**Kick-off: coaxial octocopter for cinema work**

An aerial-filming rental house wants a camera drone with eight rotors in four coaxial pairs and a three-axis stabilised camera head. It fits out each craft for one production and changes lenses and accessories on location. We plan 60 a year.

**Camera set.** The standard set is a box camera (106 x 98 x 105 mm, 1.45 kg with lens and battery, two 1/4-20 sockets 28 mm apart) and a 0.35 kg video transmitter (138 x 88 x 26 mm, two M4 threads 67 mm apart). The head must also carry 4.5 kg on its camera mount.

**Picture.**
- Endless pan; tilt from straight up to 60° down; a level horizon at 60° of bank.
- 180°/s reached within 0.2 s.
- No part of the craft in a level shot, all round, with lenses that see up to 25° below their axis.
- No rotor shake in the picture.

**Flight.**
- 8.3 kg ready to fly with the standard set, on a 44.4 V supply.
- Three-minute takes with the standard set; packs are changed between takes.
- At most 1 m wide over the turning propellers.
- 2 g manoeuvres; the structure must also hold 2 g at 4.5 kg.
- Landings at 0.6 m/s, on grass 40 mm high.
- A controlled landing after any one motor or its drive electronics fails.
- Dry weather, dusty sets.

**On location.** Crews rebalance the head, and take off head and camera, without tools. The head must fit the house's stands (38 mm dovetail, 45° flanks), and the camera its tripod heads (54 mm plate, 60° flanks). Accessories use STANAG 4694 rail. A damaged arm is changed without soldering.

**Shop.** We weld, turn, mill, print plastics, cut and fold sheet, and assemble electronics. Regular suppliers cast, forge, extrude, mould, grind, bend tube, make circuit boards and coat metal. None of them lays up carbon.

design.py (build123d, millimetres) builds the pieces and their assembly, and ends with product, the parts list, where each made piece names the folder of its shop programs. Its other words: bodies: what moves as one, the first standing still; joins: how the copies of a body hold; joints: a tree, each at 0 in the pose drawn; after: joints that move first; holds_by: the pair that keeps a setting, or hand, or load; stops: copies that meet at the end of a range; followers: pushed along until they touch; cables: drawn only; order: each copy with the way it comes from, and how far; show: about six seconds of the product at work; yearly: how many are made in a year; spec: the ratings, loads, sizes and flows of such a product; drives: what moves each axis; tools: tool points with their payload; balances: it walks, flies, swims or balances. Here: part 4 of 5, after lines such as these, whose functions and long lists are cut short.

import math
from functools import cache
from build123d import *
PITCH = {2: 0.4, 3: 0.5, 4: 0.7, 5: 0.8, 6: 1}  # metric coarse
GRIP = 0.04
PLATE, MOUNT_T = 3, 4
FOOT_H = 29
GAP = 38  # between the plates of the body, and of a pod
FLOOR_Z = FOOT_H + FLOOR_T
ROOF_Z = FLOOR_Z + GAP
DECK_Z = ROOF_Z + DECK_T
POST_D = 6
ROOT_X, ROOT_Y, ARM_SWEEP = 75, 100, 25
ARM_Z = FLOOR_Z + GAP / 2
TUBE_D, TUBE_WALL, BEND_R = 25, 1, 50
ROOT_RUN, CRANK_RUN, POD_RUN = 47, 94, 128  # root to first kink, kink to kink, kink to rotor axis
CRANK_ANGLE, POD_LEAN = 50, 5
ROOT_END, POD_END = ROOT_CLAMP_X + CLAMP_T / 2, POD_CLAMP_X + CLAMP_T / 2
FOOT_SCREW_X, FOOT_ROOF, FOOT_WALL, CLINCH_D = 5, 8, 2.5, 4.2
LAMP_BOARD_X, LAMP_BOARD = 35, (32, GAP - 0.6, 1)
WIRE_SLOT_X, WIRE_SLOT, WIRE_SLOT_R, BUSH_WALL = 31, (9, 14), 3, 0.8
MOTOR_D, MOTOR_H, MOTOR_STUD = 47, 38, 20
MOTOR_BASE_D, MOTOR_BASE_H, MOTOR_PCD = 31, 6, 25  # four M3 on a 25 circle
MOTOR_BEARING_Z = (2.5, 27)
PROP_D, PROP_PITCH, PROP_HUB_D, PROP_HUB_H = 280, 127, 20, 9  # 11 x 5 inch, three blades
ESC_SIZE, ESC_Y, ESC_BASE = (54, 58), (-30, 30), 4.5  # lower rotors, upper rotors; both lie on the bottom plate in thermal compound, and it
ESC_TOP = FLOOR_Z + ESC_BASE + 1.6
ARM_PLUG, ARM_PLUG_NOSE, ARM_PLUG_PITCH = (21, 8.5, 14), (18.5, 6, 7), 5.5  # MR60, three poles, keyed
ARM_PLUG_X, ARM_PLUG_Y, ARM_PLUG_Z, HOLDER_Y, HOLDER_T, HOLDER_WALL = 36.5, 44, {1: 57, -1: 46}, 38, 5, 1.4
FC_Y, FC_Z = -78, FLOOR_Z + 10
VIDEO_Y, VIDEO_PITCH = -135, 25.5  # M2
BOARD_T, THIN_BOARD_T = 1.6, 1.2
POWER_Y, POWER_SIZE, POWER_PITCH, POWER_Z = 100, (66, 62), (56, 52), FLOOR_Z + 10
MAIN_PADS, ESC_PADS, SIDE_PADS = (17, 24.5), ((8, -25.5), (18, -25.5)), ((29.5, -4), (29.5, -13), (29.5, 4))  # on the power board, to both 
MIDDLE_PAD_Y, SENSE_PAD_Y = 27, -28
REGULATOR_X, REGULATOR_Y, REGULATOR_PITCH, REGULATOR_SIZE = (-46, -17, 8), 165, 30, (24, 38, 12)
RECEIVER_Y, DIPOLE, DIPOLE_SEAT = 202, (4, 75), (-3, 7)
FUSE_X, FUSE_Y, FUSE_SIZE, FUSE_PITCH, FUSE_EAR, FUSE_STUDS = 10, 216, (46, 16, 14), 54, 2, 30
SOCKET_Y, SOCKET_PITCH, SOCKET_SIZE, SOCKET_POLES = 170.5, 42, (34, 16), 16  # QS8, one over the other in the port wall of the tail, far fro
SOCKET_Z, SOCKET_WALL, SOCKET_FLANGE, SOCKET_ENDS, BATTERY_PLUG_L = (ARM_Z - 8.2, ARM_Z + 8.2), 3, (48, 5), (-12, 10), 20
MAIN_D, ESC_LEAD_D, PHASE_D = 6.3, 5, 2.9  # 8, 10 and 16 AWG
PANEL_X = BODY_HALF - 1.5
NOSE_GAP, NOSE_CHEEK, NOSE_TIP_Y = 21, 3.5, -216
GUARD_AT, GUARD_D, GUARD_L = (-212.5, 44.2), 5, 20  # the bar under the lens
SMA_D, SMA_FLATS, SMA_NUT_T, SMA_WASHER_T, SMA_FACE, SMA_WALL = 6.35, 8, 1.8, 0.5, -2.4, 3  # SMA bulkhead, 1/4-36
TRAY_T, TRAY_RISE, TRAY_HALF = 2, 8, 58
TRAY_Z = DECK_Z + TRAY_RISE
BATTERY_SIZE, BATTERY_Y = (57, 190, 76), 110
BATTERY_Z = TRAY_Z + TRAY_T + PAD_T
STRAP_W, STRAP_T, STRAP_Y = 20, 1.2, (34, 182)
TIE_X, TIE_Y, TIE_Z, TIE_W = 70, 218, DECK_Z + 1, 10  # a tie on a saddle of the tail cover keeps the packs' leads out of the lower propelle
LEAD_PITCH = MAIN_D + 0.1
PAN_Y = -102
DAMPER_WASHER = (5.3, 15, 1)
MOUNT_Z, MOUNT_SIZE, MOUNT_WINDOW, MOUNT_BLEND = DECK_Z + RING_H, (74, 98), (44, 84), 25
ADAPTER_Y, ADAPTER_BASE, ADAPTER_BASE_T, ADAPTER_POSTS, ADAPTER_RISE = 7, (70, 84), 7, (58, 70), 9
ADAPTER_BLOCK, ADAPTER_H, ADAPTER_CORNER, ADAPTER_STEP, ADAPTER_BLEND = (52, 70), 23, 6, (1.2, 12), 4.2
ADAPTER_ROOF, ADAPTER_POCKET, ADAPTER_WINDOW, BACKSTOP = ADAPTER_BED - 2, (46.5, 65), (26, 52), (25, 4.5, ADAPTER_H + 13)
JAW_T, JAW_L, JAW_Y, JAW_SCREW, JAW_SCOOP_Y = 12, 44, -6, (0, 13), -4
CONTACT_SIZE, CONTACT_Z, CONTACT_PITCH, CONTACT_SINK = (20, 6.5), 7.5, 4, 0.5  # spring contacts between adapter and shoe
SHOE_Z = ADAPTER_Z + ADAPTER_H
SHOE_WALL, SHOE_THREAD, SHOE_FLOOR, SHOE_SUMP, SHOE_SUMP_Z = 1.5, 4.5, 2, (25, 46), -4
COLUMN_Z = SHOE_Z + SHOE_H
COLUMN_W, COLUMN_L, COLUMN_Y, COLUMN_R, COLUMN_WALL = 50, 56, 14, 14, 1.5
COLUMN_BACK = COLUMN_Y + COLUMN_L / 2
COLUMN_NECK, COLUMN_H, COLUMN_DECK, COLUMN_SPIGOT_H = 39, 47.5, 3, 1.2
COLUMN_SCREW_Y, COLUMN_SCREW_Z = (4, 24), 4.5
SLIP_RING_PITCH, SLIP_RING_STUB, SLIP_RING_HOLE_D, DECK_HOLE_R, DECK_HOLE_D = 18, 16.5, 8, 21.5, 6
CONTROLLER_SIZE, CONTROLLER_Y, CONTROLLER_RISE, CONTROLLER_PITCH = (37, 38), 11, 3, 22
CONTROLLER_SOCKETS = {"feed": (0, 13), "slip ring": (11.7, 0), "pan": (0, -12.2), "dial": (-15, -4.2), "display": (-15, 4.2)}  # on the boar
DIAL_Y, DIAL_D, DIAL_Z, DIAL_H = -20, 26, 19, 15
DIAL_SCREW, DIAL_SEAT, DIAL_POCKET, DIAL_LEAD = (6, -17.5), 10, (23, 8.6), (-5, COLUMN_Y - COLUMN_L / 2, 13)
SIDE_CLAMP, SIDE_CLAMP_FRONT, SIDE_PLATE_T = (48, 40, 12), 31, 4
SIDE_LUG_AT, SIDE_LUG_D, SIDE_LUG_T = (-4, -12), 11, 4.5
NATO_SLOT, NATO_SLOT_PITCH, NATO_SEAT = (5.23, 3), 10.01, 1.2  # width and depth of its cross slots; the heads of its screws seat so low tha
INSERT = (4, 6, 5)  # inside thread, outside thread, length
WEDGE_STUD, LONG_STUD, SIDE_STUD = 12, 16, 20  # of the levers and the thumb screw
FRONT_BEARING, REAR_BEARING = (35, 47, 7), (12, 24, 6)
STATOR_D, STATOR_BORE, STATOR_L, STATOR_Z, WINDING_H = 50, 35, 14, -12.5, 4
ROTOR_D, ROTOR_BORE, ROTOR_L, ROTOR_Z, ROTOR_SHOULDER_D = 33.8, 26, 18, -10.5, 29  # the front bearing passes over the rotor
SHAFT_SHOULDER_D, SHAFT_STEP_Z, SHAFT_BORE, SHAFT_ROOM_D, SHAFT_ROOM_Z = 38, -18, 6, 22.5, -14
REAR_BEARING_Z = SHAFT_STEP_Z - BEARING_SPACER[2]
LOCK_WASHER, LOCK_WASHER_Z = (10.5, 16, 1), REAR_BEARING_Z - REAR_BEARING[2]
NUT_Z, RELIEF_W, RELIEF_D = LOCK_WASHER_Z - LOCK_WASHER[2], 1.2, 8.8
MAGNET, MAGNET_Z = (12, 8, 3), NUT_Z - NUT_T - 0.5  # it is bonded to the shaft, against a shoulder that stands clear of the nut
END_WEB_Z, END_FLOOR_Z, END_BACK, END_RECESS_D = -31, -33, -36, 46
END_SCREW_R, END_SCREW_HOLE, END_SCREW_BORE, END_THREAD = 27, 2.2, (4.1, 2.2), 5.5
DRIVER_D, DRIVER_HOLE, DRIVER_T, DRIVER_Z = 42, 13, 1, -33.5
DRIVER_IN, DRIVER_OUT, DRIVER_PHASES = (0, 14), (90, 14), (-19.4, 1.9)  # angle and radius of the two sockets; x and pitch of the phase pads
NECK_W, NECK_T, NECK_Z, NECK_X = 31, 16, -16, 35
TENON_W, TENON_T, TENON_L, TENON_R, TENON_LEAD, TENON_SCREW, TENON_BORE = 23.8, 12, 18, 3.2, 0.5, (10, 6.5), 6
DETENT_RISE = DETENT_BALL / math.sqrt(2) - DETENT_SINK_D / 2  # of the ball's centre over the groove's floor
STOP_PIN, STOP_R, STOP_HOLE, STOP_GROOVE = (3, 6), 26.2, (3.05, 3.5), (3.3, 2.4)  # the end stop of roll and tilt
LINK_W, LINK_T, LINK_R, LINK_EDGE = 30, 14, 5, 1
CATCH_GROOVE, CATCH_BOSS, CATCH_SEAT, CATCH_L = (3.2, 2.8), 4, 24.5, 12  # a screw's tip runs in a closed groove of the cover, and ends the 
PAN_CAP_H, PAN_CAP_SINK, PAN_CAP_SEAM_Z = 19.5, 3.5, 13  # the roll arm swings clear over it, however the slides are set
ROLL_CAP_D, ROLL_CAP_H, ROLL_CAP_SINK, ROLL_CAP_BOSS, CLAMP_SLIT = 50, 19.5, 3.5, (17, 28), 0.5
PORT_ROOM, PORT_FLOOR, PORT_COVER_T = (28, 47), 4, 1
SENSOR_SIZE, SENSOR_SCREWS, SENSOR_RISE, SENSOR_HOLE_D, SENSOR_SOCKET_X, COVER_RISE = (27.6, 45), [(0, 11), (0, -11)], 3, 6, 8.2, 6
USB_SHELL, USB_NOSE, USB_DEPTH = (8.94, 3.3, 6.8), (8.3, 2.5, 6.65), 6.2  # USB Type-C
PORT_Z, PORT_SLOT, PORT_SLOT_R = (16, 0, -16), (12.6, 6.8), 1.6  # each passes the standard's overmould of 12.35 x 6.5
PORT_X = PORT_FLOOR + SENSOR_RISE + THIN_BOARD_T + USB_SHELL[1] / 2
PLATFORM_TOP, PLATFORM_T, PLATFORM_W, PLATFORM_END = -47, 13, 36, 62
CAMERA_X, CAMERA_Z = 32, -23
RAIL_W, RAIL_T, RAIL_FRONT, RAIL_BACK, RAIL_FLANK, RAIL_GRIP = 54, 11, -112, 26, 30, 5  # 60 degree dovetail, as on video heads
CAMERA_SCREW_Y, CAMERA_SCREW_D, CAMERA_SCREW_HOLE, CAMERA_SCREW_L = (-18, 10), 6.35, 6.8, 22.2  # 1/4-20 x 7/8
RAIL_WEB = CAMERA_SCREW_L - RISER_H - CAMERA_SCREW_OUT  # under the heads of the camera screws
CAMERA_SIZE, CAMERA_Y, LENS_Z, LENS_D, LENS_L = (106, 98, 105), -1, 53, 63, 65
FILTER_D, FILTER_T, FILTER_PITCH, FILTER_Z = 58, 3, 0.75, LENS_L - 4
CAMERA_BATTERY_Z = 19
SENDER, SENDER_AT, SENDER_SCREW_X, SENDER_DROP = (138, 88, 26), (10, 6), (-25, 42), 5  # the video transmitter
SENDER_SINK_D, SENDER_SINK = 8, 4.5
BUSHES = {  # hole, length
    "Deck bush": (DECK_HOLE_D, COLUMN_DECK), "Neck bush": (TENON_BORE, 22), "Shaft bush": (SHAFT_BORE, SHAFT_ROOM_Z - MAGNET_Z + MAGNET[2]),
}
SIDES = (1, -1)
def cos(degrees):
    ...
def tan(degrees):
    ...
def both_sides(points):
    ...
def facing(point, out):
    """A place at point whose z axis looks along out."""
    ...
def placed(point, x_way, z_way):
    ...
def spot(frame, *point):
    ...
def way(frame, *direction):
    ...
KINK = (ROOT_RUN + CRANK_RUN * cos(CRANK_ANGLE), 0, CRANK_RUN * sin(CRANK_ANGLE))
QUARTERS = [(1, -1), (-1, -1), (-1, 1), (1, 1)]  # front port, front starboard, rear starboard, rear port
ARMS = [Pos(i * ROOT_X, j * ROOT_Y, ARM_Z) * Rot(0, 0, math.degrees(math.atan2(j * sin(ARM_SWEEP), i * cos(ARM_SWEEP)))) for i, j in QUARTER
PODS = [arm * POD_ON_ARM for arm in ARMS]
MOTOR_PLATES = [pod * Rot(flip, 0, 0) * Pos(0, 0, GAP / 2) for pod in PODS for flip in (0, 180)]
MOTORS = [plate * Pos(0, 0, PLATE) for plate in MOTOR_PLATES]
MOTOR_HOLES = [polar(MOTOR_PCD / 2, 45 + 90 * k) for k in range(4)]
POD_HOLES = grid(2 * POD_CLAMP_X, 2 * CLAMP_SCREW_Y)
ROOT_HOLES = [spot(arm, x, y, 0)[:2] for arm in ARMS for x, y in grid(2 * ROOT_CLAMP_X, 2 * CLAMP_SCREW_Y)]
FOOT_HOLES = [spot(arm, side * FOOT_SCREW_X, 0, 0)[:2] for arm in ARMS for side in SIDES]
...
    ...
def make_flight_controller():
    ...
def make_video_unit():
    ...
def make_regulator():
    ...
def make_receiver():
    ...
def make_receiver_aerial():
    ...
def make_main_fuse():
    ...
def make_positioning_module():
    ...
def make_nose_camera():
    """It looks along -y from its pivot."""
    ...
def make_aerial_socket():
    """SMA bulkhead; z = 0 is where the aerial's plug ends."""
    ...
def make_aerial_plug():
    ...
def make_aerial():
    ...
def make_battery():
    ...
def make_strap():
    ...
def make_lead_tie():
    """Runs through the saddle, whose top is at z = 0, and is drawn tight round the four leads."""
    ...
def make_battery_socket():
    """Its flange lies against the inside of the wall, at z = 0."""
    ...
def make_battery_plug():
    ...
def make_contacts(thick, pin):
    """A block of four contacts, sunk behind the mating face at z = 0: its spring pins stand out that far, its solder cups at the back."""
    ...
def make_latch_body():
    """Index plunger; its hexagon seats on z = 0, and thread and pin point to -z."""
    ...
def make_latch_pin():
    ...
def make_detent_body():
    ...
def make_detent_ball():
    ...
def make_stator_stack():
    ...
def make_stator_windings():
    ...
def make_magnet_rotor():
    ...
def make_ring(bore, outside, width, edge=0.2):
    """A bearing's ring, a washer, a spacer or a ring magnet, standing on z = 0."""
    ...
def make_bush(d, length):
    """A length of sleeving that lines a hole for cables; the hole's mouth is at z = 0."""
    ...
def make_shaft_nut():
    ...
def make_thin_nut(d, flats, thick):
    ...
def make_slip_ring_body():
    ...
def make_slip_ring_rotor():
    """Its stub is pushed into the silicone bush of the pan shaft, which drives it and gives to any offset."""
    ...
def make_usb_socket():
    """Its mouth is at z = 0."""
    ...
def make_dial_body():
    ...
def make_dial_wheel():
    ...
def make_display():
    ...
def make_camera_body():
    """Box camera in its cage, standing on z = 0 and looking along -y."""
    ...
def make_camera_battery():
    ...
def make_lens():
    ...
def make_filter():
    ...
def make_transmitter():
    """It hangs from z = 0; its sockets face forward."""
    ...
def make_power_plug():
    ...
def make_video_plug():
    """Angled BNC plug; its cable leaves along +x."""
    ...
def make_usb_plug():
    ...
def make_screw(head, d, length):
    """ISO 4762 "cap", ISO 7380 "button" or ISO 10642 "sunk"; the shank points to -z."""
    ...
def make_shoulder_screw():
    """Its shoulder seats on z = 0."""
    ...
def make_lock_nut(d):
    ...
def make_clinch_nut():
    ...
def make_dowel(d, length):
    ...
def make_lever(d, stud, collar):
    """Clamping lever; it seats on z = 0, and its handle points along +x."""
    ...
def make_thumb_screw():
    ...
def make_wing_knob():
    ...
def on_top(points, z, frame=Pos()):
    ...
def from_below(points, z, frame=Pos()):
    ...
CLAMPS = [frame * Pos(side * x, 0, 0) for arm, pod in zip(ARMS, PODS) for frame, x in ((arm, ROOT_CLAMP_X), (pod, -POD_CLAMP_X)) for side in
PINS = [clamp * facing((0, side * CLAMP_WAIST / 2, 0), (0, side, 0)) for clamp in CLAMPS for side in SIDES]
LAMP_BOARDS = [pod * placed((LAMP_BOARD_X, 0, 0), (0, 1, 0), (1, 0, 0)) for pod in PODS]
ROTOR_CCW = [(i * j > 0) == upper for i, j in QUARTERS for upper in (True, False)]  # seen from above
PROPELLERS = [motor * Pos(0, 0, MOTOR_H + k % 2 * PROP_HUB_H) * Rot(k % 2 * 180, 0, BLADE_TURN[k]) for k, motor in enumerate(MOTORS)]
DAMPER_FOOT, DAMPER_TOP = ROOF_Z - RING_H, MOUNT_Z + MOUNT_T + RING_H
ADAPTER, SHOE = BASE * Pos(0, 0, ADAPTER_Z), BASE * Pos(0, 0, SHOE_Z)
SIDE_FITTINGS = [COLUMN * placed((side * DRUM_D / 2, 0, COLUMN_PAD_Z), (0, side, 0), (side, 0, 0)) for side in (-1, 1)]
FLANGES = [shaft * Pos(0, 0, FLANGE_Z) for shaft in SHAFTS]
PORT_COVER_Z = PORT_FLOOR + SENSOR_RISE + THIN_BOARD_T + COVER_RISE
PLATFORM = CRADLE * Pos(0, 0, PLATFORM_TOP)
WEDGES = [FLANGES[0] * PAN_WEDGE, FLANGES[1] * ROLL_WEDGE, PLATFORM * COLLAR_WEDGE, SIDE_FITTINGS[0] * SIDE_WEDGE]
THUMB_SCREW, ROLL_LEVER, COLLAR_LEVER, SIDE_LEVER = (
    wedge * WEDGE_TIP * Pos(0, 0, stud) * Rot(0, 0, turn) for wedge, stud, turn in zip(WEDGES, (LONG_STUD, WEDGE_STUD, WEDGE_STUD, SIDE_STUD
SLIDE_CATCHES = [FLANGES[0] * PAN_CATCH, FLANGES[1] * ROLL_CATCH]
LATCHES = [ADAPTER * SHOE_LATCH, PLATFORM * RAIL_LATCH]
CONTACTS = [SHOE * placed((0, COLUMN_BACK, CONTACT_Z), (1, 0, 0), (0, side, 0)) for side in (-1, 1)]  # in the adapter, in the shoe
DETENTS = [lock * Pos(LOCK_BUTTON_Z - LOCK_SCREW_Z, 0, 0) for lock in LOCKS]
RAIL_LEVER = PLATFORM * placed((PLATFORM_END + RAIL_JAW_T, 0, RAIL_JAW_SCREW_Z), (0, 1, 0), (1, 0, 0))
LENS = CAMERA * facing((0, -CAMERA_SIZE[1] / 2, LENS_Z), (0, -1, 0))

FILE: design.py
SENDER_SOCKETS = TRANSMITTER * placed((0, -SENDER[1] / 2, -2 - SENDER[2] / 2), (1, 0, 0), (0, -1, 0))
POWER_PLUG = SENDER_SOCKETS * Pos(-52, 0, 4)
VIDEO_PLUG = SENDER_SOCKETS * Pos(-2, 0, 8) * Rot(0, 0, -25)
USB_SOCKETS = [TILT_ARM * placed((-SENSOR_SIZE[0] / 2, z, PORT_X), (0, 1, 0), (-1, 0, 0)) for z in PORT_Z]
USB_PLUG = USB_SOCKETS[2] * Pos(0, 0, USB_NOSE[2] - USB_DEPTH)

if __name__ == "__main__":
    foot, clamp, tube, root_sleeve, pod_sleeve = make_foot(), make_arm_clamp(), make_arm_tube(), make_root_sleeve(), make_pod_sleeve()
    motor_plate, wire_bush, lamp_cap, lamp_board = make_motor_plate(), make_wire_bush(), make_lamp_cap(), make_lamp_board()
    motor_base, motor_windings, motor_bearing, motor_bell = make_flight_motor_base(), make_flight_motor_windings(), make_flight_motor_bearing(), make_flight_motor_bell()
    propeller_ccw, propeller_cw = make_propeller_ccw(), make_propeller_cw()
    speed_controller, regulator, battery, strap = make_speed_controller(), make_regulator(), make_battery(), make_strap()
    battery_socket, battery_plug, aerial_socket, aerial_plug, aerial = make_battery_socket(), make_battery_plug(), make_aerial_socket(), make_aerial_plug(), make_aerial()
    damper_ring, damper_sleeve = make_damper_ring(), make_damper_sleeve()
    motor_housing, shaft, end_plate, motor_cap, driver_board, lock_slider = make_motor_housing(), make_gimbal_shaft(), make_end_plate(), make_motor_cap(), make_driver_board(), make_lock_slider()
    stator_stack, stator_windings, magnet_rotor, magnet = make_stator_stack(), make_stator_windings(), make_magnet_rotor(), make_ring(MAGNET[1], MAGNET[0], MAGNET[2])
    front_inner, front_outer = make_ring(FRONT_BEARING[0], 40.7, FRONT_BEARING[2]), make_ring(41.3, *FRONT_BEARING[1:])
    rear_inner, rear_outer = make_ring(REAR_BEARING[0], 17.7, REAR_BEARING[2]), make_ring(18.3, *REAR_BEARING[1:])
    bearing_spacer, lock_washer, shaft_nut, insert = make_bearing_spacer(), make_ring(*LOCK_WASHER, 0.1), make_shaft_nut(), make_ring(*INSERT)
    aerial_nut, aerial_washer = make_thin_nut(SMA_D, 7.9, SMA_NUT_T), make_ring(6.5, 10, SMA_WASHER_T, 0.1)
    arm_socket, arm_plug, receiver_aerial, usb_socket = make_arm_socket(), make_arm_plug(), make_receiver_aerial(), make_usb_socket()
    wedge, latch_body, latch_pin, detent_body, detent_ball, lock_screw = make_wedge(), make_latch_body(), make_latch_pin(), make_detent_body(), make_detent_ball(), make_shoulder_screw()
    m2 = {length: make_screw("cap", 2, length) for length in (4, 6, 8, 14)}
    m3 = {length: make_screw("button", 3, length) for length in (5, 6, 8, 10, CATCH_L, 20)}
    m3_cap = {length: make_screw("cap", 3, length) for length in (8, 20)}
    m3_sunk = {length: make_screw("sunk", 3, length) for length in (10, 20)}
    m4, m5, tripod = make_screw("button", 4, 20), make_screw("button", 5, 40), make_screw("button", CAMERA_SCREW_D, CAMERA_SCREW_L)
    clinch_nut, stop_pin = make_clinch_nut(), make_dowel(*STOP_PIN)
    m3_nut, m5_nut, washer, large_washer = make_lock_nut(3), make_lock_nut(5), make_ring(5.3, 10, 1), make_ring(*DAMPER_WASHER)
    post, short_post, tray_spacer = make_ring(3, POST_D, GAP), make_ring(3, POST_D, POWER_Z - FLOOR_Z), make_ring(3.2, POST_D, TRAY_RISE)
    high_spacer = make_ring(3.2, POST_D, FC_Z - FLOOR_Z)
    adapter_spacer, sender_spacer = make_ring(4.3, 8, ADAPTER_RISE), make_ring(4.3, 8, SENDER_DROP)
    controller_spacer, sensor_spacer, cover_spacer = (make_ring(2.2, 4, rise) for rise in (CONTROLLER_RISE, SENSOR_RISE, COVER_RISE))
    bush = {name: make_bush(*size) for name, size in BUSHES.items()}

    assembly = Compound(children=[
        Pos(0, 0, FOOT_H) * make_bottom_plate(),  # Bottom plate-1
        Pos(0, 0, ROOF_Z) * make_top_plate(),  # Top plate-1
        *[arm * Pos(0, 0, -ARM_Z) * foot for arm in ARMS],  # Foot
        *[place * clinch_nut for place in on_top(FOOT_HOLES, FLOOR_Z)],  # Foot nut
        *[place * m3[12] for place in from_below(FOOT_HOLES, FOOT_H - FOOT_ROOF)],  # Foot screw
        *[place * post for place in on_top(POSTS, FLOOR_Z)],  # Post
        *[place * m3[8] for place in from_below(POSTS + ROOT_HOLES, FOOT_H)],  # Bottom screw
        *[place * m3[8] for place in on_top(PLAIN_POSTS + ROOT_HOLES, DECK_Z)],  # Top screw
        *[place * m3[8] for place in SOCKET_SCREWS],  # Socket screw
        *[arm * tube for arm in ARMS],  # Arm tube
        *[arm * root_sleeve for arm in ARMS],  # Root sleeve
        *[pod * Rot(0, 0, 180) * pod_sleeve for pod in PODS],  # Pod sleeve
        *[place * clamp for place in CLAMPS],  # Arm clamp
        *[place * m3[8] for place in PINS],  # Arm screw
        *[place * motor_plate for place in MOTOR_PLATES],  # Motor plate
        *[motor * Pos(WIRE_SLOT_X, 0, 0) * wire_bush for motor in MOTORS],  # Wire bush
        *[place * m3[8] for plate in MOTOR_PLATES for place in on_top(POD_HOLES, PLATE, plate)],  # Pod screw
        *[pod * lamp_cap for pod in PODS],  # Lamp cap
        *[place * lamp_board for place in LAMP_BOARDS],  # Lamp board
        *[motor * motor_base for motor in MOTORS],  # Flight motor base
        *[motor * motor_windings for motor in MOTORS],  # Flight motor stator
        *[motor * Pos(0, 0, z) * motor_bearing for motor in MOTORS for z in MOTOR_BEARING_Z],  # Flight motor bearing
        *[motor * motor_bell for motor in MOTORS],  # Flight motor bell
        *[place * m3[8] for plate in MOTOR_PLATES for place in from_below(MOTOR_HOLES, 0, plate)],  # Motor screw
        *[place * propeller_ccw for place, ccw in zip(PROPELLERS, ROTOR_CCW) if ccw],  # Propeller CCW
        *[place * propeller_cw for place, ccw in zip(PROPELLERS, ROTOR_CCW) if not ccw],  # Propeller CW
        *[motor * Pos(0, 0, MOTOR_H + PROP_HUB_H) * washer for motor in MOTORS],  # Propeller washer
        *[motor * Pos(0, 0, MOTOR_H + PROP_HUB_H + 1) * m5_nut for motor in MOTORS],  # Propeller nut
        *[Pos(0, y, FLOOR_Z) * speed_controller for y in ESC_Y],  # Speed controller
        *[place * arm_socket for place in ARM_PLUGS],  # Arm socket
        *[place * arm_plug for place in ARM_PLUGS],  # Arm plug
        Pos(0, FC_Y, FC_Z) * make_flight_controller(),  # Flight controller-1
        *[place * m3[20] for place in from_below(FC_HOLES, FOOT_H)],  # Flight controller screw
        *[place * high_spacer for place in on_top(FC_HOLES, FLOOR_Z)],  # High spacer
        *[place * m3_nut for place in on_top(FC_HOLES, FC_Z + BOARD_T)],  # Stack nut
        Pos(0, VIDEO_Y, FLOOR_Z) * make_video_unit(),  # Video unit-1
        *[place * m2[6] for place in from_below(VIDEO_HOLES, FOOT_H)],  # Video unit screw
        Pos(0, POWER_Y, POWER_Z) * make_power_board(),  # Power board-1
        *[place * short_post for place in on_top(POWER_HOLES + FUSE_HOLES, FLOOR_Z)],  # Short post
        *[place * m3[6] for place in on_top(POWER_HOLES, POWER_Z + BOARD_T)],  # Power board screw
        Pos(FUSE_X, FUSE_Y, POWER_Z) * make_main_fuse(),  # Main fuse-1
        *[place * m3[6] for place in on_top(FUSE_HOLES, POWER_Z + FUSE_EAR)],  # Fuse screw
        *[place * m3[6] for place in from_below(POWER_HOLES + FUSE_HOLES + REGULATOR_HOLES + ESC_HOLES, FOOT_H)],  # Equipment screw
        Pos(REGULATOR_X[0], REGULATOR_Y, FLOOR_Z) * regulator,  # Regulator 12 V-1
        Pos(REGULATOR_X[1], REGULATOR_Y, FLOOR_Z) * regulator,  # Regulator 5 V-1
        Pos(REGULATOR_X[2], REGULATOR_Y, FLOOR_Z) * regulator,  # Regulator 15 V-1
        Pos(0, RECEIVER_Y, FLOOR_Z) * make_receiver(),  # Receiver-1
        *[place * receiver_aerial for place in DIPOLES],  # Receiver aerial
        GPS * make_positioning_module(),  # Positioning module-1
        Pos() * make_nose_bracket(),  # Nose bracket-1
        EYE * make_nose_camera(),  # Nose camera-1
        *[EYE * facing((side * (NOSE_GAP / 2 + NOSE_CHEEK), 0, 0), (side, 0, 0)) * m2[8] for side in SIDES],  # Nose camera screw
        GUARD * Pos(0, 0, -GUARD_L / 2) * make_ring(3, GUARD_D, GUARD_L),  # Guard bar-1
        *[facing((side * (NOSE_GAP / 2 + NOSE_CHEEK), *GUARD_AT), (side, 0, 0)) * m3[8] for side in SIDES],  # Guard screw
        Pos() * make_port_panel(),  # Port panel-1
        Pos() * make_starboard_panel(),  # Starboard panel-1
        Pos() * make_tail_cover(),  # Tail cover-1
        *[place * aerial_socket for place in AERIALS],  # Aerial socket
        *[place * Pos(0, 0, SMA_FACE) * aerial_washer for place in AERIALS],  # Aerial washer
        *[place * Pos(0, 0, SMA_FACE + SMA_WASHER_T) * aerial_nut for place in AERIALS],  # Aerial nut
        *[place * aerial_plug for place in AERIALS],  # Aerial plug
        *[place * aerial for place in AERIALS],  # Aerial
        *[place * battery_socket for place in SOCKETS],  # Battery socket
        *[place * battery_plug for place in SOCKETS],  # Battery plug
        *[place * tray_spacer for place in on_top(TRAY_POSTS, DECK_Z)],  # Tray spacer
        Pos(0, BATTERY_Y, TRAY_Z) * make_battery_tray(),  # Battery tray-1
        *[place * m3_sunk[20] for place in on_top(TRAY_POSTS, TRAY_Z + TRAY_T)],  # Tray screw
        Pos(0, BATTERY_Y, TRAY_Z + TRAY_T) * make_battery_pad(),  # Battery pad-1
        *[Pos(side * (TRAY_HALF - BATTERY_SIZE[0] / 2), BATTERY_Y, BATTERY_Z) * battery for side in SIDES],  # Battery
        *[Pos(0, y, BATTERY_Z) * strap for y in STRAP_Y],  # Strap
        Pos(TIE_X, TIE_Y, TIE_Z) * make_lead_tie(),  # Lead tie-1
        *[place * damper_ring for place in from_below(DAMPERS, ROOF_Z) + on_top(DAMPERS, DECK_Z) + on_top(DAMPERS, MOUNT_Z + MOUNT_T)],  # Damper ring
        *[place * damper_sleeve for place in on_top(DAMPERS, DAMPER_FOOT)],  # Damper sleeve
        *[place * large_washer for place in on_top(DAMPERS, DAMPER_TOP) + from_below(DAMPERS, DAMPER_FOOT)],  # Damper washer
        *[place * m5 for place in on_top(DAMPERS, DAMPER_TOP + DAMPER_WASHER[2])],  # Damper screw
        *[place * m5_nut for place in from_below(DAMPERS, DAMPER_FOOT - DAMPER_WASHER[2])],  # Damper nut
        BASE * Pos(0, 0, MOUNT_Z) * make_gimbal_plate(),  # Gimbal plate-1
        *[place * adapter_spacer for place in on_top(ADAPTER_HOLES, MOUNT_Z + MOUNT_T, BASE)],  # Adapter spacer
        *[place * m4 for place in from_below(ADAPTER_HOLES, MOUNT_Z, BASE)],  # Adapter screw
        ADAPTER * make_adapter(),  # Adapter-1
        ADAPTER * make_adapter_jaw(),  # Adapter jaw-1
        ADAPTER * placed((-ADAPTER_BLOCK[0] / 2 - JAW_T, *JAW_SCREW), (0, 0, 1), (-1, 0, 0)) * make_wing_knob(),  # Wing knob-1
        CONTACTS[0] * make_contacts(BACKSTOP[1] - CONTACT_SINK, 2 * CONTACT_SINK + GRIP),  # Spring contacts-1
        CONTACTS[1] * make_contacts(COLUMN_WALL + SHOE_WALL - CONTACT_SINK, 0),  # Contact pads-1
        *[place * latch_body for place in LATCHES],  # Safety catch body
        *[place * latch_pin for place in LATCHES],  # Safety catch pin
        SHOE * make_shoe(),  # Shoe-1
        *[place * controller_spacer for place in on_top(CONTROLLER_SCREWS, SHOE_FLOOR, SHOE)],  # Controller spacer
        SHOE * Pos(0, CONTROLLER_Y, SHOE_FLOOR + CONTROLLER_RISE) * make_gimbal_controller(),  # Gimbal controller-1
        *[place * m2[8] for place in on_top(CONTROLLER_SCREWS, SHOE_FLOOR + CONTROLLER_RISE + BOARD_T, SHOE)],  # Controller screw
        COLUMN * make_column(),  # Column-1
        *[COLUMN * place * m3[6] for place in column_screws(COLUMN_W / 2, COLUMN_SCREW_Z)],  # Column screw
        COLUMN * Pos(0, DIAL_Y, 0) * make_dial_body(),  # Dial body-1
        COLUMN * Pos(0, DIAL_Y, DIAL_Z) * make_dial_wheel(),  # Dial wheel-1
        *[place * m3_cap[8] for place in from_below(both_sides([DIAL_SCREW]), DIAL_SEAT, SHOE)],  # Dial screw
        COLUMN * DISPLAY * make_display(),  # Display-1
        COLUMN * Pos(0, 0, COLUMN_NECK) * make_slip_ring_body(),  # Slip ring body-1
        PAN * Pos(0, 0, COLUMN_Z + COLUMN_NECK) * make_slip_ring_rotor(),  # Slip ring rotor-1
        *[place * m2[6] for place in from_below(both_sides([(SLIP_RING_PITCH / 2, 0)]), COLUMN_NECK - 2, COLUMN)],  # Slip ring screw
        *[place * m3_cap[20] for place in from_below(COLUMN_SCREWS, END_BACK + COLUMN_NECK - COLUMN_H, DRUMS[0])],  # Pan motor screw
        SIDE_FITTINGS[0] * make_side_rail(),  # Side rail-1
        *[place * m3[5] for place in on_top(SIDE_HOLES, NATO_SEAT, SIDE_FITTINGS[0])],  # Side rail screw
        SIDE_FITTINGS[0] * make_side_clamp(),  # Side clamp-1
        *[place * insert for place in from_below(SIDE_HOLES, SIDE_CLAMP[2], SIDE_FITTINGS[0])],  # Thread insert
        SIDE_FITTINGS[0] * Pos(*SIDE_LUG_AT, SIDE_CLAMP[2]) * m3[10],  # Rail stop screw-1
        SIDE_LEVER * make_lever(4, SIDE_STUD, 16),  # Side lever-1
        SIDE_FITTINGS[1] * make_side_plate(),  # Side plate-1
        *[place * m3[8] for place in on_top(SIDE_HOLES, SIDE_PLATE_T, SIDE_FITTINGS[1])],  # Side plate screw
        DRUMS[0] * make_pan_housing(),  # Pan housing-1
        *[drum * motor_housing for drum in DRUMS[1:]],  # Motor housing
        *[drum * Pos(0, 0, STATOR_Z) * stator_stack for drum in DRUMS],  # Gimbal stator
        *[drum * Pos(0, 0, STATOR_Z) * stator_windings for drum in DRUMS],  # Gimbal windings

        *[place * Pos(0, 0, ROTOR_Z) * magnet_rotor for place in SHAFTS],  # Gimbal rotor
        *[place * shaft for place in SHAFTS],  # Gimbal shaft
        *[place * hole * Pos(0, 0, -STOP_HOLE[1]) * stop_pin for place, hole in zip(SHAFTS[1:], STOP_HOLES)],  # Stop pin
        *[drum * Pos(0, 0, -FRONT_BEARING[2]) * front_outer for drum in DRUMS],  # Front bearing outer ring
        *[place * Pos(0, 0, -FRONT_BEARING[2]) * front_inner for place in SHAFTS],  # Front bearing inner ring
        *[drum * Pos(0, 0, REAR_BEARING_Z - REAR_BEARING[2]) * rear_outer for drum in DRUMS],  # Rear bearing outer ring
        *[place * Pos(0, 0, REAR_BEARING_Z - REAR_BEARING[2]) * rear_inner for place in SHAFTS],  # Rear bearing inner ring
        *[place * Pos(0, 0, REAR_BEARING_Z) * bearing_spacer for place in SHAFTS],  # Bearing spacer
        *[place * Pos(0, 0, NUT_Z) * lock_washer for place in SHAFTS],  # Lock washer
        *[place * Pos(0, 0, NUT_Z) * Rot(180, 0, 0) * shaft_nut for place in SHAFTS],  # Shaft nut
        *[place * Pos(0, 0, MAGNET_Z - MAGNET[2]) * magnet for place in SHAFTS],  # Encoder magnet
        *[drum * end_plate for drum in DRUMS],  # End plate
        *[place * m2[6] for drum in DRUMS for place in from_below(END_SCREWS, END_BACK + END_SCREW_BORE[1], drum)],  # End plate screw
        *[drum * Pos(0, 0, DRIVER_Z) * Rot(180, 0, 0) * driver_board for drum in DRUMS],  # Driver board
        *[place * m2[4] for drum in DRUMS for place in from_below(DRIVER_SCREWS, DRIVER_Z - DRIVER_T, drum)],  # Driver board screw
        *[drum * Pos(0, 0, END_BACK) * Rot(180, 0, 0) * motor_cap for drum in DRUMS[1:]],  # Motor cap
        *[place * lock_slider for place in LOCKS],  # Lock slider
        *[place * lock_screw for place in LOCKS],  # Lock screw
        *[place * detent_body for place in DETENTS],  # Detent body
        *[place * Pos(0, 0, DETENT_RISE) * detent_ball for place in DETENTS],  # Detent ball
        PAN_ARM * make_pan_arm(),  # Pan arm-1
        PAN_ARM * Pos(0, 0, -LINK_W / 2) * make_pan_arm_cover(),  # Pan arm cover-1
        FLANGES[0] * make_pan_cap(),  # Pan cap-1
        *[place * m3_cap[20] for place in on_top(FLANGE_SCREWS, PAN_CAP_H - PAN_CAP_SINK, FLANGES[0])],  # Pan cap screw
        *[place * wedge for place in WEDGES],  # Wedge
        *[place * m3[CATCH_L] for place in SLIDE_CATCHES],  # Slide stop screw
        THUMB_SCREW * make_thumb_screw(),  # Thumb screw-1
        ROLL * make_roll_arm(),  # Roll arm-1
        ROLL * Pos(0, 0, -LINK_W / 2) * make_roll_arm_cover(),  # Roll arm cover-1
        *[frame * place * m3_sunk[10] for frame, places in ((PAN_ARM, PAN_ARM_SCREWS), (ROLL, ROLL_ARM_SCREWS)) for place in places],  # Tenon screw
        FLANGES[1] * make_roll_cap(),  # Roll cap-1
        *[place * m3_cap[20] for place in on_top(FLANGE_SCREWS, ROLL_CAP_H - ROLL_CAP_SINK, FLANGES[1])],  # Roll cap screw
        ROLL_LEVER * make_lever(4, WEDGE_STUD, 1),  # Roll lever-1
        TILT_ARM * make_tilt_arm(),  # Tilt arm-1
        *[place * m3[8] for place in on_top(FLANGE_SCREWS, PORT_FLOOR, TILT_ARM)],  # Tilt arm screw
        *[place * sensor_spacer for place in on_top(SENSOR_SCREWS, PORT_FLOOR, TILT_ARM)],  # Sensor spacer
        TILT_ARM * Pos(0, 0, PORT_FLOOR + SENSOR_RISE) * make_sensor_board(),  # Sensor board-1
        *[place * usb_socket for place in USB_SOCKETS],  # USB socket
        *[place * cover_spacer for place in on_top(SENSOR_SCREWS, PORT_COVER_Z - COVER_RISE, TILT_ARM)],  # Cover spacer
        TILT_ARM * Pos(0, 0, PORT_COVER_Z) * make_port_cover(),  # Port cover-1
        *[place * m2[14] for place in on_top(SENSOR_SCREWS, PORT_COVER_Z + PORT_COVER_T, TILT_ARM)],  # Sensor screw
        *[TILT_ARM * place * m3[5] for place in TILT_CATCHES],  # Catch screw
        PLATFORM * make_platform(),  # Platform-1
        COLLAR_LEVER * make_lever(4, WEDGE_STUD, 1),  # Collar lever-1
        PLATFORM * make_rail_jaw(),  # Rail jaw-1
        RAIL_LEVER * make_lever(4, LONG_STUD, 9),  # Rail lever-1
        PLATFORM * Pos(CAMERA_X, 0, 0) * make_camera_plate(),  # Camera plate-1
        PLATFORM * Pos(CAMERA_X, sum(CAMERA_SCREW_Y) / 2, RAIL_T) * make_riser(),  # Riser-1
        *[place * tripod for place in from_below([(CAMERA_X, y) for y in CAMERA_SCREW_Y], RAIL_T - RAIL_WEB, PLATFORM)],  # Camera screw
        CAMERA * make_camera_body(),  # Camera body-1
        CAMERA * Pos(0, CAMERA_SIZE[1] / 2, CAMERA_BATTERY_Z) * make_camera_battery(),  # Camera battery-1
        LENS * make_lens(),  # Lens-1
        LENS * Pos(0, 0, FILTER_Z) * make_filter(),  # Filter-1
        TRANSMITTER * make_transmitter(),  # Transmitter-1
        *[place * sender_spacer for place in on_top([(x, 0) for x in SENDER_SCREW_X], -PLATFORM_T - SENDER_DROP, PLATFORM)],  # Transmitter spacer
        *[place * m4 for place in on_top([(x, 0) for x in SENDER_SCREW_X], -SENDER_SINK, PLATFORM)],  # Transmitter screw
        COLUMN * facing((*DECK_HOLE, COLUMN_NECK), (0, 0, -1)) * bush["Deck bush"],  # Deck bush-1
        *[drum * facing((NECK_X + TENON_L, 0, NECK_Z), (1, 0, 0)) * bush["Neck bush"] for drum in DRUMS[1:]],  # Neck bush
        *[place * Pos(0, 0, SHAFT_ROOM_Z) * bush["Shaft bush"] for place in SHAFTS],  # Shaft bush
        TILT_ARM * Pos(0, 0, PORT_FLOOR) * bush["Tilt bush"],  # Tilt bush-1
        POWER_PLUG * make_power_plug(),  # Power plug-1
        VIDEO_PLUG * make_video_plug(),  # Video plug-1
        USB_PLUG * make_usb_plug(),  # USB plug-1
    ])


# ---------------------------------------------------------------- cables


def cable(d, colour, *legs, radius=None):
    """A cable in straight runs with round corners. Each leg is (body, frame, point, point, ...); a fourth number is that corner's radius."""
    corners = [(body, Vector(spot(frame, x, y, z)), own[0] if own else radius or 3.7 * d) for body, frame, *points in legs for x, y, z, *own in points]
    runs = [b[1] - a[1] for a, b in zip(corners, corners[1:])]
    turns = [a.get_angle(b) for a, b in zip(runs, runs[1:])]
    wanted = [0, *(max(corner[2] * tan(turn / 2), d) for corner, turn in zip(corners[1:], turns)), 0]
    through = [(*corners[0][:2], runs[0])]
    for k, (body, corner, _) in enumerate(corners[1:-1], 1):
        come, go, turn = runs[k - 1].normalized(), runs[k].normalized(), turns[k - 1]
        reach = wanted[k] * min(1, *(runs[n].length / (wanted[n] + wanted[n + 1]) for n in (k - 1, k)))
        crown = [(body, corner + (go - come).normalized() * reach * tan(turn / 4), come + go)] if turn > 30 else []
        through += [(body, corner - come * reach, come), *crown, (body, corner + go * reach, go)]
    through.append((*corners[-1][:2], runs[-1]))
    kept = [point for point, ahead in zip(through, through[1:]) if (ahead[1] - point[1]).length > 0.3] + through[-1:]
    return {"d": d, "finish": f"{colour} rubber", "through": [[body, [round(v, 3) for v in at], [round(v, 4) for v in heading.normalized()]] for body, at, heading in kept]}


def inboard(d, colour, *points, frame=Pos()):
    return cable(d, colour, ("airframe", frame, *points))


def down_the_arm(k, y, z):
    """Legs through an arm from its pod to its root, y and z off the tube's middle."""
    return [("airframe", ARMS[k] * Pos(kink) * Rot(0, -(slope + CRANK_ANGLE) / 2, 0), (0, y, z / cos((CRANK_ANGLE - slope) / 2), radius))
            for kink, slope, radius in ((KINK, POD_LEAN, BEND_R + z), ((ROOT_RUN, 0, 0), 0, BEND_R - z))]


def phase_wire(k, level, n):
    """Wire n of the upper (level 1) or lower (-1) motor of arm k, to its plug."""
    (i, j), y, turn = QUARTERS[k], (PHASE_D + 0.2) * (n - 1), WIRE_SLOT_X + 1.5
    run, z, lane = level * 26.4, level * 6.4, ARM_PLUG_X - i * j * (n - 1) * ARM_PLUG_PITCH
    return cable(PHASE_D, "black", ("airframe", PODS[k], (MOTOR_BASE_D / 2 - 0.5, y, run), (turn, y, run), (turn, y, z)), *down_the_arm(k, y, z),
                 ("airframe", ARMS[k], (-ROOT_END - 2, y, z), ((lane - ROOT_X) / cos(ARM_SWEEP) + i * j * y * tan(ARM_SWEEP), y, ARM_PLUG_Z[level] - ARM_Z)),
                 ("airframe", Pos(), (i * lane, j * (ARM_PLUG_Y + ARM_PLUG[2]), ARM_PLUG_Z[level])))


def phase_tail(k, level, n):
    """The same phase from the socket to the speed controller of that level; n counts from the middle of the craft."""
    (i, j), lane, pad = QUARTERS[k], ARM_PLUG_X + (n - 1) * ARM_PLUG_PITCH, ESC_TOP + PHASE_D / 2
    row = level * (20 - 3.3 * n if j == level else 3 + 3.3 * n)
    return inboard(PHASE_D, "black", (i * lane, j * (ARM_PLUG_Y - ARM_PLUG[2]), ARM_PLUG_Z[level]), (i * lane, row, ARM_PLUG_Z[1] if level > 0 else pad + 2), (i * (ESC_SIZE[0] / 2 - 6), row, pad))


def lamp_lead(k):
    (i, j), lane, z = QUARTERS[k], 20, BOARD_TOP + 9
    x, y = SIDE_PADS[j > 0]
    home = [(i * x, POWER_Y + y, z)] if j > 0 else [(i * lane, -50, z), (i * lane, 70, z), (i * x, POWER_Y + y, z)]
    return cable(1.6, "green", ("airframe", PODS[k], (LAMP_BOARD_X, 0, 0)), *down_the_arm(k, 0, 0), ("airframe", ARMS[k], (-28 if j > 0 else (lane - ROOT_X) / cos(ARM_SWEEP), 0, 0)), ("airframe", Pos(), *home))


def pack_lead(k, pole):
    """From the starboard (k = 0) or port pack down its back, through the tie and round to its plug. Pole 1 goes to the front; at both packs the red lead lies to starboard."""
    (x, down), plug, plus = PACK_WAYS[k], SOCKETS[k].position, pole * SIDES[1 - k]
    apart, shift = plus * PACK_POLES / 2, pole * LEAD_PITCH / 2
    high, low, y = BATTERY_Z + PACK_LEAD_Z, TIE_Z + MAIN_D / 2 + k * LEAD_PITCH, SOCKET_Y - pole * SOCKET_POLES / 2
    drop = [(x - apart, BATTERY_Y + BATTERY_SIZE[1] / 2 - 2, high), (x - apart, PACK_BACK + apart, high), (down - apart, TIE_Y + shift, low)]
    bight = [(PACK_OUT + shift, TIE_Y + shift, low), (PACK_OUT + shift, y, plug.Z), (plug.X + SOCKET_ENDS[1] + BATTERY_PLUG_L, y, plug.Z)]
    return cable(MAIN_D, "red" if plus > 0 else "black", ("airframe", Pos(), *drop, *bight), radius=3.1 * MAIN_D)


def socket_lead(k, pole):
    """From the back of that socket: the front pole to the power board, the rear one to the fuse. The links cross, so that the fields of the two loops cancel at the compass."""
    y, side, back = SOCKET_Y - pole * SOCKET_POLES / 2, SIDES[1 - k], PANEL_X - SOCKET_WALL + SOCKET_ENDS[0]
    if pole < 0:
        x, z = FUSE_X - side * FUSE_STUDS / 2, POWER_Z + FUSE_SIZE[2] / 2
        return cable(MAIN_D, "blue", ("airframe", Pos(), (back, y, SOCKET_Z[k]), (x, y, (SOCKET_Z[k] + z) / 2), (x, FUSE_Y - FUSE_SIZE[1] / 2, z)), radius=3.2 * MAIN_D)
    x, z = side * MAIN_PADS[0], max(SOCKET_Z[k] - 3, REGULATOR_TOP + MAIN_D / 2 + 1)
    rise = [] if k else [(REGULATOR_X[2] + REGULATOR_SIZE[0] / 2, y, z)]
    return inboard(MAIN_D, "red" if k else "black", (back, y, SOCKET_Z[k]), *rise, (x, y, z), (x, POWER_Y + MAIN_PADS[1], BOARD_TOP + MAIN_D / 2))


def carried(across, points):
    """Where a strand lies off each corner of a path, if it starts that far across and stays beside it."""
    runs, shifts = [(b - a).normalized() for a, b in zip(points, points[1:])], [Vector(across)]
    for come, go in zip(runs, runs[1:]):
        shifts.append(shifts[-1] - come * shifts[-1].dot(come + go) / come.dot(come + go))
    return shifts


def harness(first, last, *legs):
    """A length of the gimbal's harness. Its red strand lies toward first at one end and toward last at the other, as the sockets have it; its longest run is twisted to suit."""
    bodies, points = zip(*[(body, Vector(spot(frame, *point))) for body, frame, *points in legs for point in points])
    k = max(range(1, len(points)), key=lambda n: (points[n] - points[n - 1]).length)
    run, ahead, behind = points[k] - points[k - 1], carried(first, points[:k + 1]), carried(last, points[k - 1:][::-1])[::-1]
    a, b = (shift - shift.project_to_line(run) for shift in (ahead[-1], behind[0]))
    turn = a.get_signed_angle(b, run)
    twist = [(bodies[k - (n < 3)], points[k - 1] + run * (n + 1) / 7, a.rotate(Axis((0, 0, 0), run), turn * (n - 0.5) / 4)) for n in range(1, 5) if abs(turn) > 20]
    path = [*zip(bodies, points, ahead), *twist, *zip(bodies[k:], points[k:], behind)]
    return [cable(d, colour, *[(body, Pos(), point + shift * place) for body, point, shift in path]) for d, colour, place in HARNESS]


def link_harness(k):
    """From motor k through its hollow shaft and its link to the next board. In each arm it makes a loop toward the tip, which rolls as the balancing slide is set."""
    if k:
        out = DRUMS[k] * Rot(0, 0, DRIVER_OUT[0])
        first, start = way(out, 0, -1, 0), (LINKS[k], out, (DRIVER_OUT[1] - 4, 0, PLUG_Z), (0, 0, PLUG_Z - 1.8))
    else:
        first, start = way(PAN_ARM, 0, 0, -1), ("pan link", SHAFTS[0], (0, 0, END_BACK + COLUMN_NECK - COLUMN_H + SLIP_RING_STUB))
    if k == 2:
        top = PORT_FLOOR + SENSOR_RISE + THIN_BOARD_T + 1.2
        return harness(first, way(TILT_ARM, 0, 1, 0), start, ("cradle", TILT_ARM, (0, 0, top + 2), (SENSOR_SOCKET_X - 2, 0, top)))
    frame, sides = ((PAN_ARM, pan_arm_sides()), (ROLL, roll_arm_sides()))[k]
    tip, *knees, _ = [(Vector(a) + Vector(b)) / 2 for a, b in zip(*sides)]
    loop, way_in = math.copysign(LOOP_X, tip.X), STATOR_D / 2 + 1.1
    channel = [(0, tip.Y, 0), *[(loop, tip.Y, z) for z in LOOP_Z], (-loop, tip.Y, LOOP_Z[1]), *[(p.X, p.Y, 0) for p in knees]]
    return harness(first, way(DRUMS[k + 1], 0, 1, 0), start, (LINKS[k + 1], frame, *channel), (LINKS[k + 1], DRUMS[k + 1], (way_in, 0, NECK_Z), (way_in, 0, PLUG_Z), (DRIVER_IN[1] + 4, 0, PLUG_Z)))


def on_controller(socket, height, across=0, along=0):
    """A point over one of the gimbal controller's sockets, on the shoe."""
    x, y = CONTROLLER_SOCKETS[socket]
    return x + across, y + CONTROLLER_Y + along, SHOE_FLOOR + CONTROLLER_RISE + BOARD_T + height


def contact_leads(n):
    """The two leads of contact n, counted from starboard: the craft's to its spring pin, and the gimbal's from its pad."""
    (d, colour, pin), x = CONTACT_LEADS[n], (n - 1.5) * CONTACT_PITCH
    source = [(x + REGULATOR_X[2], OUTLET_Y, REGULATOR_TOP - 1), (x + REGULATOR_X[2], OUTLET_Y, LOFT), (x, FEED_Y, LOFT)] if n < 2 else [(x, FC_BACK, FC_Z + 4.2), (x, FEED_Y, FC_Z + 4.2)]
    return [inboard(d, colour, *source, (x, FEED_Y, FEED_Z), (x, CUPS_Y, FEED_Z)),
            inboard(d, colour, (x, COLUMN_BACK - 5.5, CONTACT_Z), (x, COLUMN_BACK - 5.5, 31), on_controller("feed", 24.5, *pin), on_controller("feed", PLUG_H, *pin), frame=SHOE)]


LINKS = ["airframe", "pan link", "roll link", "cradle"]
HARNESS = [(1.3, "red", 1.5), (1.3, "black", 0), (1.6, "grey", -1.5)]  # 20 AWG, 20 AWG, a twisted pair: diameter, colour, place across
CONTACT_LEADS = [(1.3, "red", (-3, 0)), (1.3, "black", (0, 0)), (1, "grey", (3, 1.5)), (1, "white", (3, -1.5))]  # 15 V, ground, command, reply: diameter, colour, place in the controller's plug
POLES = ((1, "red"), (-1, "black"))
BOARD_TOP, REGULATOR_TOP, LOFT = POWER_Z + BOARD_T, FLOOR_Z + REGULATOR_SIZE[2], ROOF_Z - 4
PLUG_Z, PLUG_H, FC_BACK = DRIVER_Z - DRIVER_T - 1.6, 17, FC_Y + 19.3
FEED_Y, FEED_Z, CUPS_Y = -26, SHOE_Z + CONTACT_Z, PAN_Y + COLUMN_BACK + BACKSTOP[1] + 3
PACK_WAYS, PACK_LEAD_Z = [(-10, 22), (49, 40)], 62  # where each pair leaves its pack, and where it comes down
PACK_POLES, PACK_BACK, PACK_OUT = 7, 231, 111  # how far apart they leave it, and how far back and out they run
REGULATOR_FRONT, OUTLET_Y, LANE_X = REGULATOR_Y - REGULATOR_SIZE[1] / 2, REGULATOR_Y - 14, 32  # the lanes run along the floor, past regulators and speed controllers
LOOP_X, LOOP_Z = 32, (-4.5, 9)
ESC_PAD_Y, ESC_LEAD_Z = [y + ESC_SIZE[1] / 2 - 6 for y in ESC_Y], BOARD_TOP + ESC_LEAD_D / 2

# Rails
#   44.4 V: two 6S packs in series, joined through a 150 A fuse, by 8 AWG leads and QS8 plugs (150 A, 300 A for seconds) to the power board with its shunt and surge diode.
#     Out and return lie close together, on the side away from the compass: a hover's current puts under 2 uT across it, against the earth's 20.
#     The packs' leads are tied down on the tail cover, and the bight from there to the plugs is too short to reach a propeller. The keyed sockets stand opposite ways.
#     The links are bolted to the fuse by lugs; with the packs off, its cover and nuts are reached through the deck's last window.
#     A hover takes 73 A, all eight drives 130 A at their rated torque and 250 A at their peak. The flight controller reads the shunt, and allows over 150 A for five seconds.
#     Upper and lower speed controller (4 x 80 A and 800 uF each) by 10 AWG pairs; each flight motor (38 A at peak torque, sensorless) by three 16 AWG phase wires through its arm
#     and an MR60 plug (60 A), so that an arm comes off without a soldering iron. The tails of the sockets are soldered on while the deck is open.
#     Four lamp boards (20 mA each) by fused pairs through the arms, with JST PH plugs; three regulators by 20 AWG pairs.
#   5 V, 3 A: flight controller, which feeds the receiver and the positioning module, and commands both speed controllers and the gimbal.
#     The receiver has a power pair and a signal pair, and listens on two dipoles outside the tail, each on its own coaxial lead.
#   12 V, 3 A: pilot video unit, which feeds the nose camera and both aerials.
#   15 V, limited to 8 A by its regulator: through the spring contacts of the adapter (9 A a way; the other two carry the commands) to the gimbal controller, which feeds dial and display.
#     Two 20 AWG wires and a CAN pair go on to the pan driver board, and through the slip ring (five 2 A ways a pole) to the roll driver board, the tilt driver board and the sensor board.
#     Each pole forks into two contacts of 5 A at every plug (Micro-Fit on the controller, Pico-Lock 2.0 beyond). Each harness is drawn through before its contacts go into their plugs.
#     The four leads in the column have loops that let the shoe come 40 down. Every board makes its own 3.3 V with a step-down converter.
#     Each driver (1.9 A rated, 5.5 A peak) has three leads to its motor and two Hall sensors at its ring magnet. The controller gives the peak to one axis at a time, for half a second.
#     The three USB-C ports share 1.5 A behind a resettable fuse; one feeds the transmitter (0.75 A). The camera runs on its own battery and sends its video by a 75 ohm lead.
#   No axis has a brake. Only the radio's disarm switch cuts the drives; if the link is lost, the craft flies home and lands. The battery plugs are the isolator.
CABLES = [
    *[lead(k, pole) for lead in (pack_lead, socket_lead) for k in range(2) for pole in SIDES],
    *[inboard(ESC_LEAD_D, colour, (pole * x, POWER_Y + y, ESC_LEAD_Z), *[(pole * (ESC_LEAD_D + 0.2) / 2, ESC_PAD_Y[1] + n, ESC_LEAD_Z) for n in (3, -48)], (pole * x, ESC_PAD_Y[0], ESC_TOP + ESC_LEAD_D / 2))
      for x, y in ESC_PADS[:1] for pole, colour in POLES],
    *[inboard(ESC_LEAD_D, colour, (pole * x, POWER_Y + y, ESC_LEAD_Z), (pole * x, ESC_PAD_Y[1] + 13, ESC_LEAD_Z), (pole * x, ESC_PAD_Y[1], ESC_TOP + ESC_LEAD_D / 2)) for x, y in ESC_PADS[1:] for pole, colour in POLES],
    *[wire(k, level, n) for wire in (phase_wire, phase_tail) for k in range(4) for level in SIDES for n in range(3)],
    *[lamp_lead(k) for k in range(4)],
    *[inboard(2.4, "red", (side * SIDE_PADS[2][0], POWER_Y + SIDE_PADS[2][1], BOARD_TOP + 1.2), (side * 38, POWER_Y + 15, BOARD_TOP + 1.2), (side * 38, 134, FLOOR_Z + 8), *end)
      for side, end in ((1, [(38, OUTLET_Y, FLOOR_Z + 8), (REGULATOR_X[2] + REGULATOR_SIZE[0] / 2, OUTLET_Y, FLOOR_Z + 8)]), (-1, [(-38, REGULATOR_FRONT, FLOOR_Z + 8)]))],
    inboard(2.4, "red", (0, POWER_Y + MIDDLE_PAD_Y, BOARD_TOP + 1.2), (-3, 135, BOARD_TOP + 1.2), (-8, REGULATOR_FRONT, FLOOR_Z + 9)),
    inboard(2, "red", *[(REGULATOR_X[1] - 8, OUTLET_Y, z) for z in (REGULATOR_TOP - 1, LOFT)], (-12, 45, LOFT), (-4.5, 10, 56), (-4.5, -45, FC_Z + 3), (-4.5, FC_BACK, FC_Z + 3)),
    inboard(2, "yellow", *[(REGULATOR_X[0], OUTLET_Y, z) for z in (REGULATOR_TOP - 1, LOFT)], (-16, -20, LOFT), (-8, VIDEO_Y + 8, 54), (-8, VIDEO_Y + 8, FLOOR_Z + 13)),
    *[lead for n in range(4) for lead in contact_leads(n)],
    inboard(2, "grey", (4, FC_BACK, FC_Z + 2.4), (4, ESC_Y[0] - ESC_SIZE[1] / 2 + 12, ESC_TOP + 1)),
    inboard(2, "grey", (1, FC_BACK, FC_Z + 2.4), (1, -44, ESC_TOP + 1.1), (1, ESC_Y[1] - ESC_SIZE[1] / 2 + 4, ESC_TOP + 1)),
    inboard(1.6, "grey", *[(0, POWER_Y + SENSE_PAD_Y - n, BOARD_TOP + 0.8) for n in (0, 5)], (-1, 58, ESC_TOP + 3.3), (-1, -44, ESC_TOP + 3.3), (-1.5, FC_BACK, FC_Z + 3)),
    inboard(2, "grey", (4, FC_Y - 19.3, FC_Z + 3), (4, VIDEO_Y + 16.5, FLOOR_Z + 9)),
    *[inboard(1.6, colour, *start, (side * LANE_X, y, z), (side * 19.3, y - 6, FC_Z + 3)) for colour, side, y, z, start in (
        ("grey", 1, FC_Y + 6, FLOOR_Z + 2.5, [(x, RECEIVER_Y - 8, FLOOR_Z + 2.5) for x in (8, LANE_X)]),
        ("red", 1, FC_Y + 12, FLOOR_Z + 4.5, [(x, RECEIVER_Y - 8, FLOOR_Z + 4.5) for x in (8, LANE_X)]),
        ("grey", -1, FC_Y + 6, FLOOR_Z + 2.5, [STALK_TIP, STALK_ROOT + (STALK_ROOT - STALK_TIP) * 0.15, (-LANE_X, 200, FLOOR_Z + 2.5)]))],
    *[cable(1.2, "grey", ("airframe", place, (0, 0, DIPOLE_SEAT[0]), (0, 0, -12)), ("airframe", Pos(), (side * 4, RECEIVER_Y + 20, FLOOR_Z + 3), (side * 4, RECEIVER_Y + 13, FLOOR_Z + 3))) for place, side in zip(DIPOLES, SIDES)],
    cable(1.8, "black", ("airframe", EYE, (0, 7.5, 0), (0, 14, 0)), ("airframe", Pos(), (0, VIDEO_Y - 28, 50), (0, VIDEO_Y - 16.5, FLOOR_Z + 9))),
    *[cable(1.8, "black", ("airframe", AERIALS[k], (0, 0, -12), (0, 0, -35)), ("airframe", Pos(), (side * 42, -35, FLOOR_Z + 3), (side * 38, VIDEO_Y + 4, FLOOR_Z + 5), (side * 16.5, VIDEO_Y + 4, FLOOR_Z + 5)))
      for k, side in enumerate(SIDES)],
    cable(1.4, "grey", ("airframe", COLUMN, DIAL_LEAD, (DIAL_LEAD[0], -7, DIAL_LEAD[2])), ("airframe", SHOE, (-20, -4, 26), (-20, -4, 47), (-21, 7, 47), on_controller("dial", 4))),
    cable(1.4, "grey", ("airframe", COLUMN * DISPLAY, (0, 0, 0), (0, 0, -7)), ("airframe", SHOE, (0, 35, 47), (-20, 31, 47), (-21, 17, 47), on_controller("display", 4))),
    *harness((0, -1, 0), (0, 1, 0), ("airframe", SHOE, on_controller("slip ring", PLUG_H), on_controller("slip ring", 39), (15, -3, 45.6), (15, -3, 27.5), (0, 0, 27.5)), ("airframe", COLUMN, (0, 0, COLUMN_NECK - 19))),
    *harness((-1, 0, 0), way(DRUMS[0], 0, 1, 0), ("airframe", SHOE, on_controller("pan", PLUG_H), on_controller("pan", 23), (-14, -1, 29.6), (-14, 28, 42), (DECK_HOLE[0], 28, 42), (*DECK_HOLE, 42)),
             ("airframe", DRUMS[0], (DECK_HOLE_R, 0, PLUG_Z), (DRIVER_IN[1] + 2.5, 0, PLUG_Z))),
    *[strand for k in range(3) for strand in link_harness(k)],
    *[cable(1.2, "white", (LINKS[k], DRUMS[k], (x, n * pitch, STATOR_Z - STATOR_L - WINDING_H), (x, n * pitch, DRIVER_Z))) for k in range(3) for n in (-1, 0, 1) for x, pitch in [DRIVER_PHASES]],

    cable(3.6, "black", ("cradle", USB_PLUG, (0, 0, 28), (0, 0, 36)), ("cradle", CRADLE, (-77, -70, 19), (-45, -94, 6), (-30, -110, -36), (-36, -110, -76)), ("cradle", POWER_PLUG, (0, 0, 53), (0, 0, 42)), radius=40),
    cable(4.2, "black", ("cradle", VIDEO_PLUG, (23, 0, 17), (75, 0, 17)), ("cradle", CRADLE, (116, -46, -139), (108, -5, -136), (72, 55, -101), (71, 98, -70)),
          ("cradle", CAMERA, (CAMERA_SIZE[0] / 2 - 14, 99, 12), (CAMERA_SIZE[0] / 2 - 14, CAMERA_SIZE[1] / 2 + 18, 12)), radius=30),
]


# ---------------------------------------------------------------- the product


def copies(name, *numbers):
    return [f"{name}-{n}" for n in numbers or (1,)]


def batch(name, count, k=0, after=0):
    """The k-th set of count copies."""
    return copies(name, *range(after + k * count + 1, after + (k + 1) * count + 1))


def each(k, *names):
    return [f"{name}-{k + 1}" for name in names]


def put(what, frame=Pos(), out=(0, 0, 1), travel=45):
    return {"put": what, "from": way(frame, *out), "travel": travel}


def under(what, frame=Pos(), travel=45):
    return put(what, frame, (0, 0, -1), travel)


def group(name, *steps):
    return {"group": name, "steps": list(steps)}


def made(folder, material="aluminium 6061-T6", finish="black anodised", **more):
    return {"folder": folder, "material": material, "finish": finish, **more}


def unit(name, material, finish, grams, *threads):
    return {"bought": name, "material": material, "finish": finish, "grams": grams, **({"threads": list(threads)} if threads else {})}


def standard(name, finish="blackened steel"):
    return {"bought": name, "finish": finish}


def thread(d, start, end, male=False, pitch=None):
    return {"male": male, "d": d, "pitch": pitch or PITCH[d], "from": list(start), "to": list(end)}


def threads_in(d, points, z0, z1):
    return [thread(d, (x, y, z0), (x, y, z1)) for x, y in points]


def stud(d, length, pitch=None):
    return thread(d, (0, 0, 0), (0, 0, -length), True, pitch)


PRINTED = ("PA12", "black plastic")
FLIGHT_MOTOR = "brushless outrunner motor 41 x 14, 400 rpm/V, 12S, 45 A peak, M5 propeller stud"
GIMBAL_MOTOR = "frameless torque motor 50 x 14, bore 26, 0.42 N m, gimbal winding, 1.9 A rated, 5.5 A peak"
FRONT_BEARING_NAME = "angular contact ball bearing 71807 AC-2RZ, 35 x 47 x 7, 25 degrees, static 4.05 kN"
REAR_BEARING_NAME = "angular contact ball bearing 71901 AC-2RZ, 12 x 24 x 6, 25 degrees, static 1.77 kN"
LATCH = "index plunger M6 x 10, pin 3, travel 3.5, 3 to 12 N, no rest position"
BALL_PLUNGER = "ball plunger 4 x 5, smooth body, ball 3, stroke 0.8, 3 to 6 N"
CAMERA_SET = "box cinema camera set, 6K, with cage, lens and its own 14.4 V battery"  # lens and battery are sold apart, and come off by their own catches
SENDER_SET = "video transmitter set, 6 to 18 V 11 W, with aerials, power lead and video lead"  # both leads unplug
SLIP_RING = "capsule slip ring 12.5 x 19, 12 ways, 2 A a way"
DIAL = "thumb wheel encoder unit, 3.3 V"
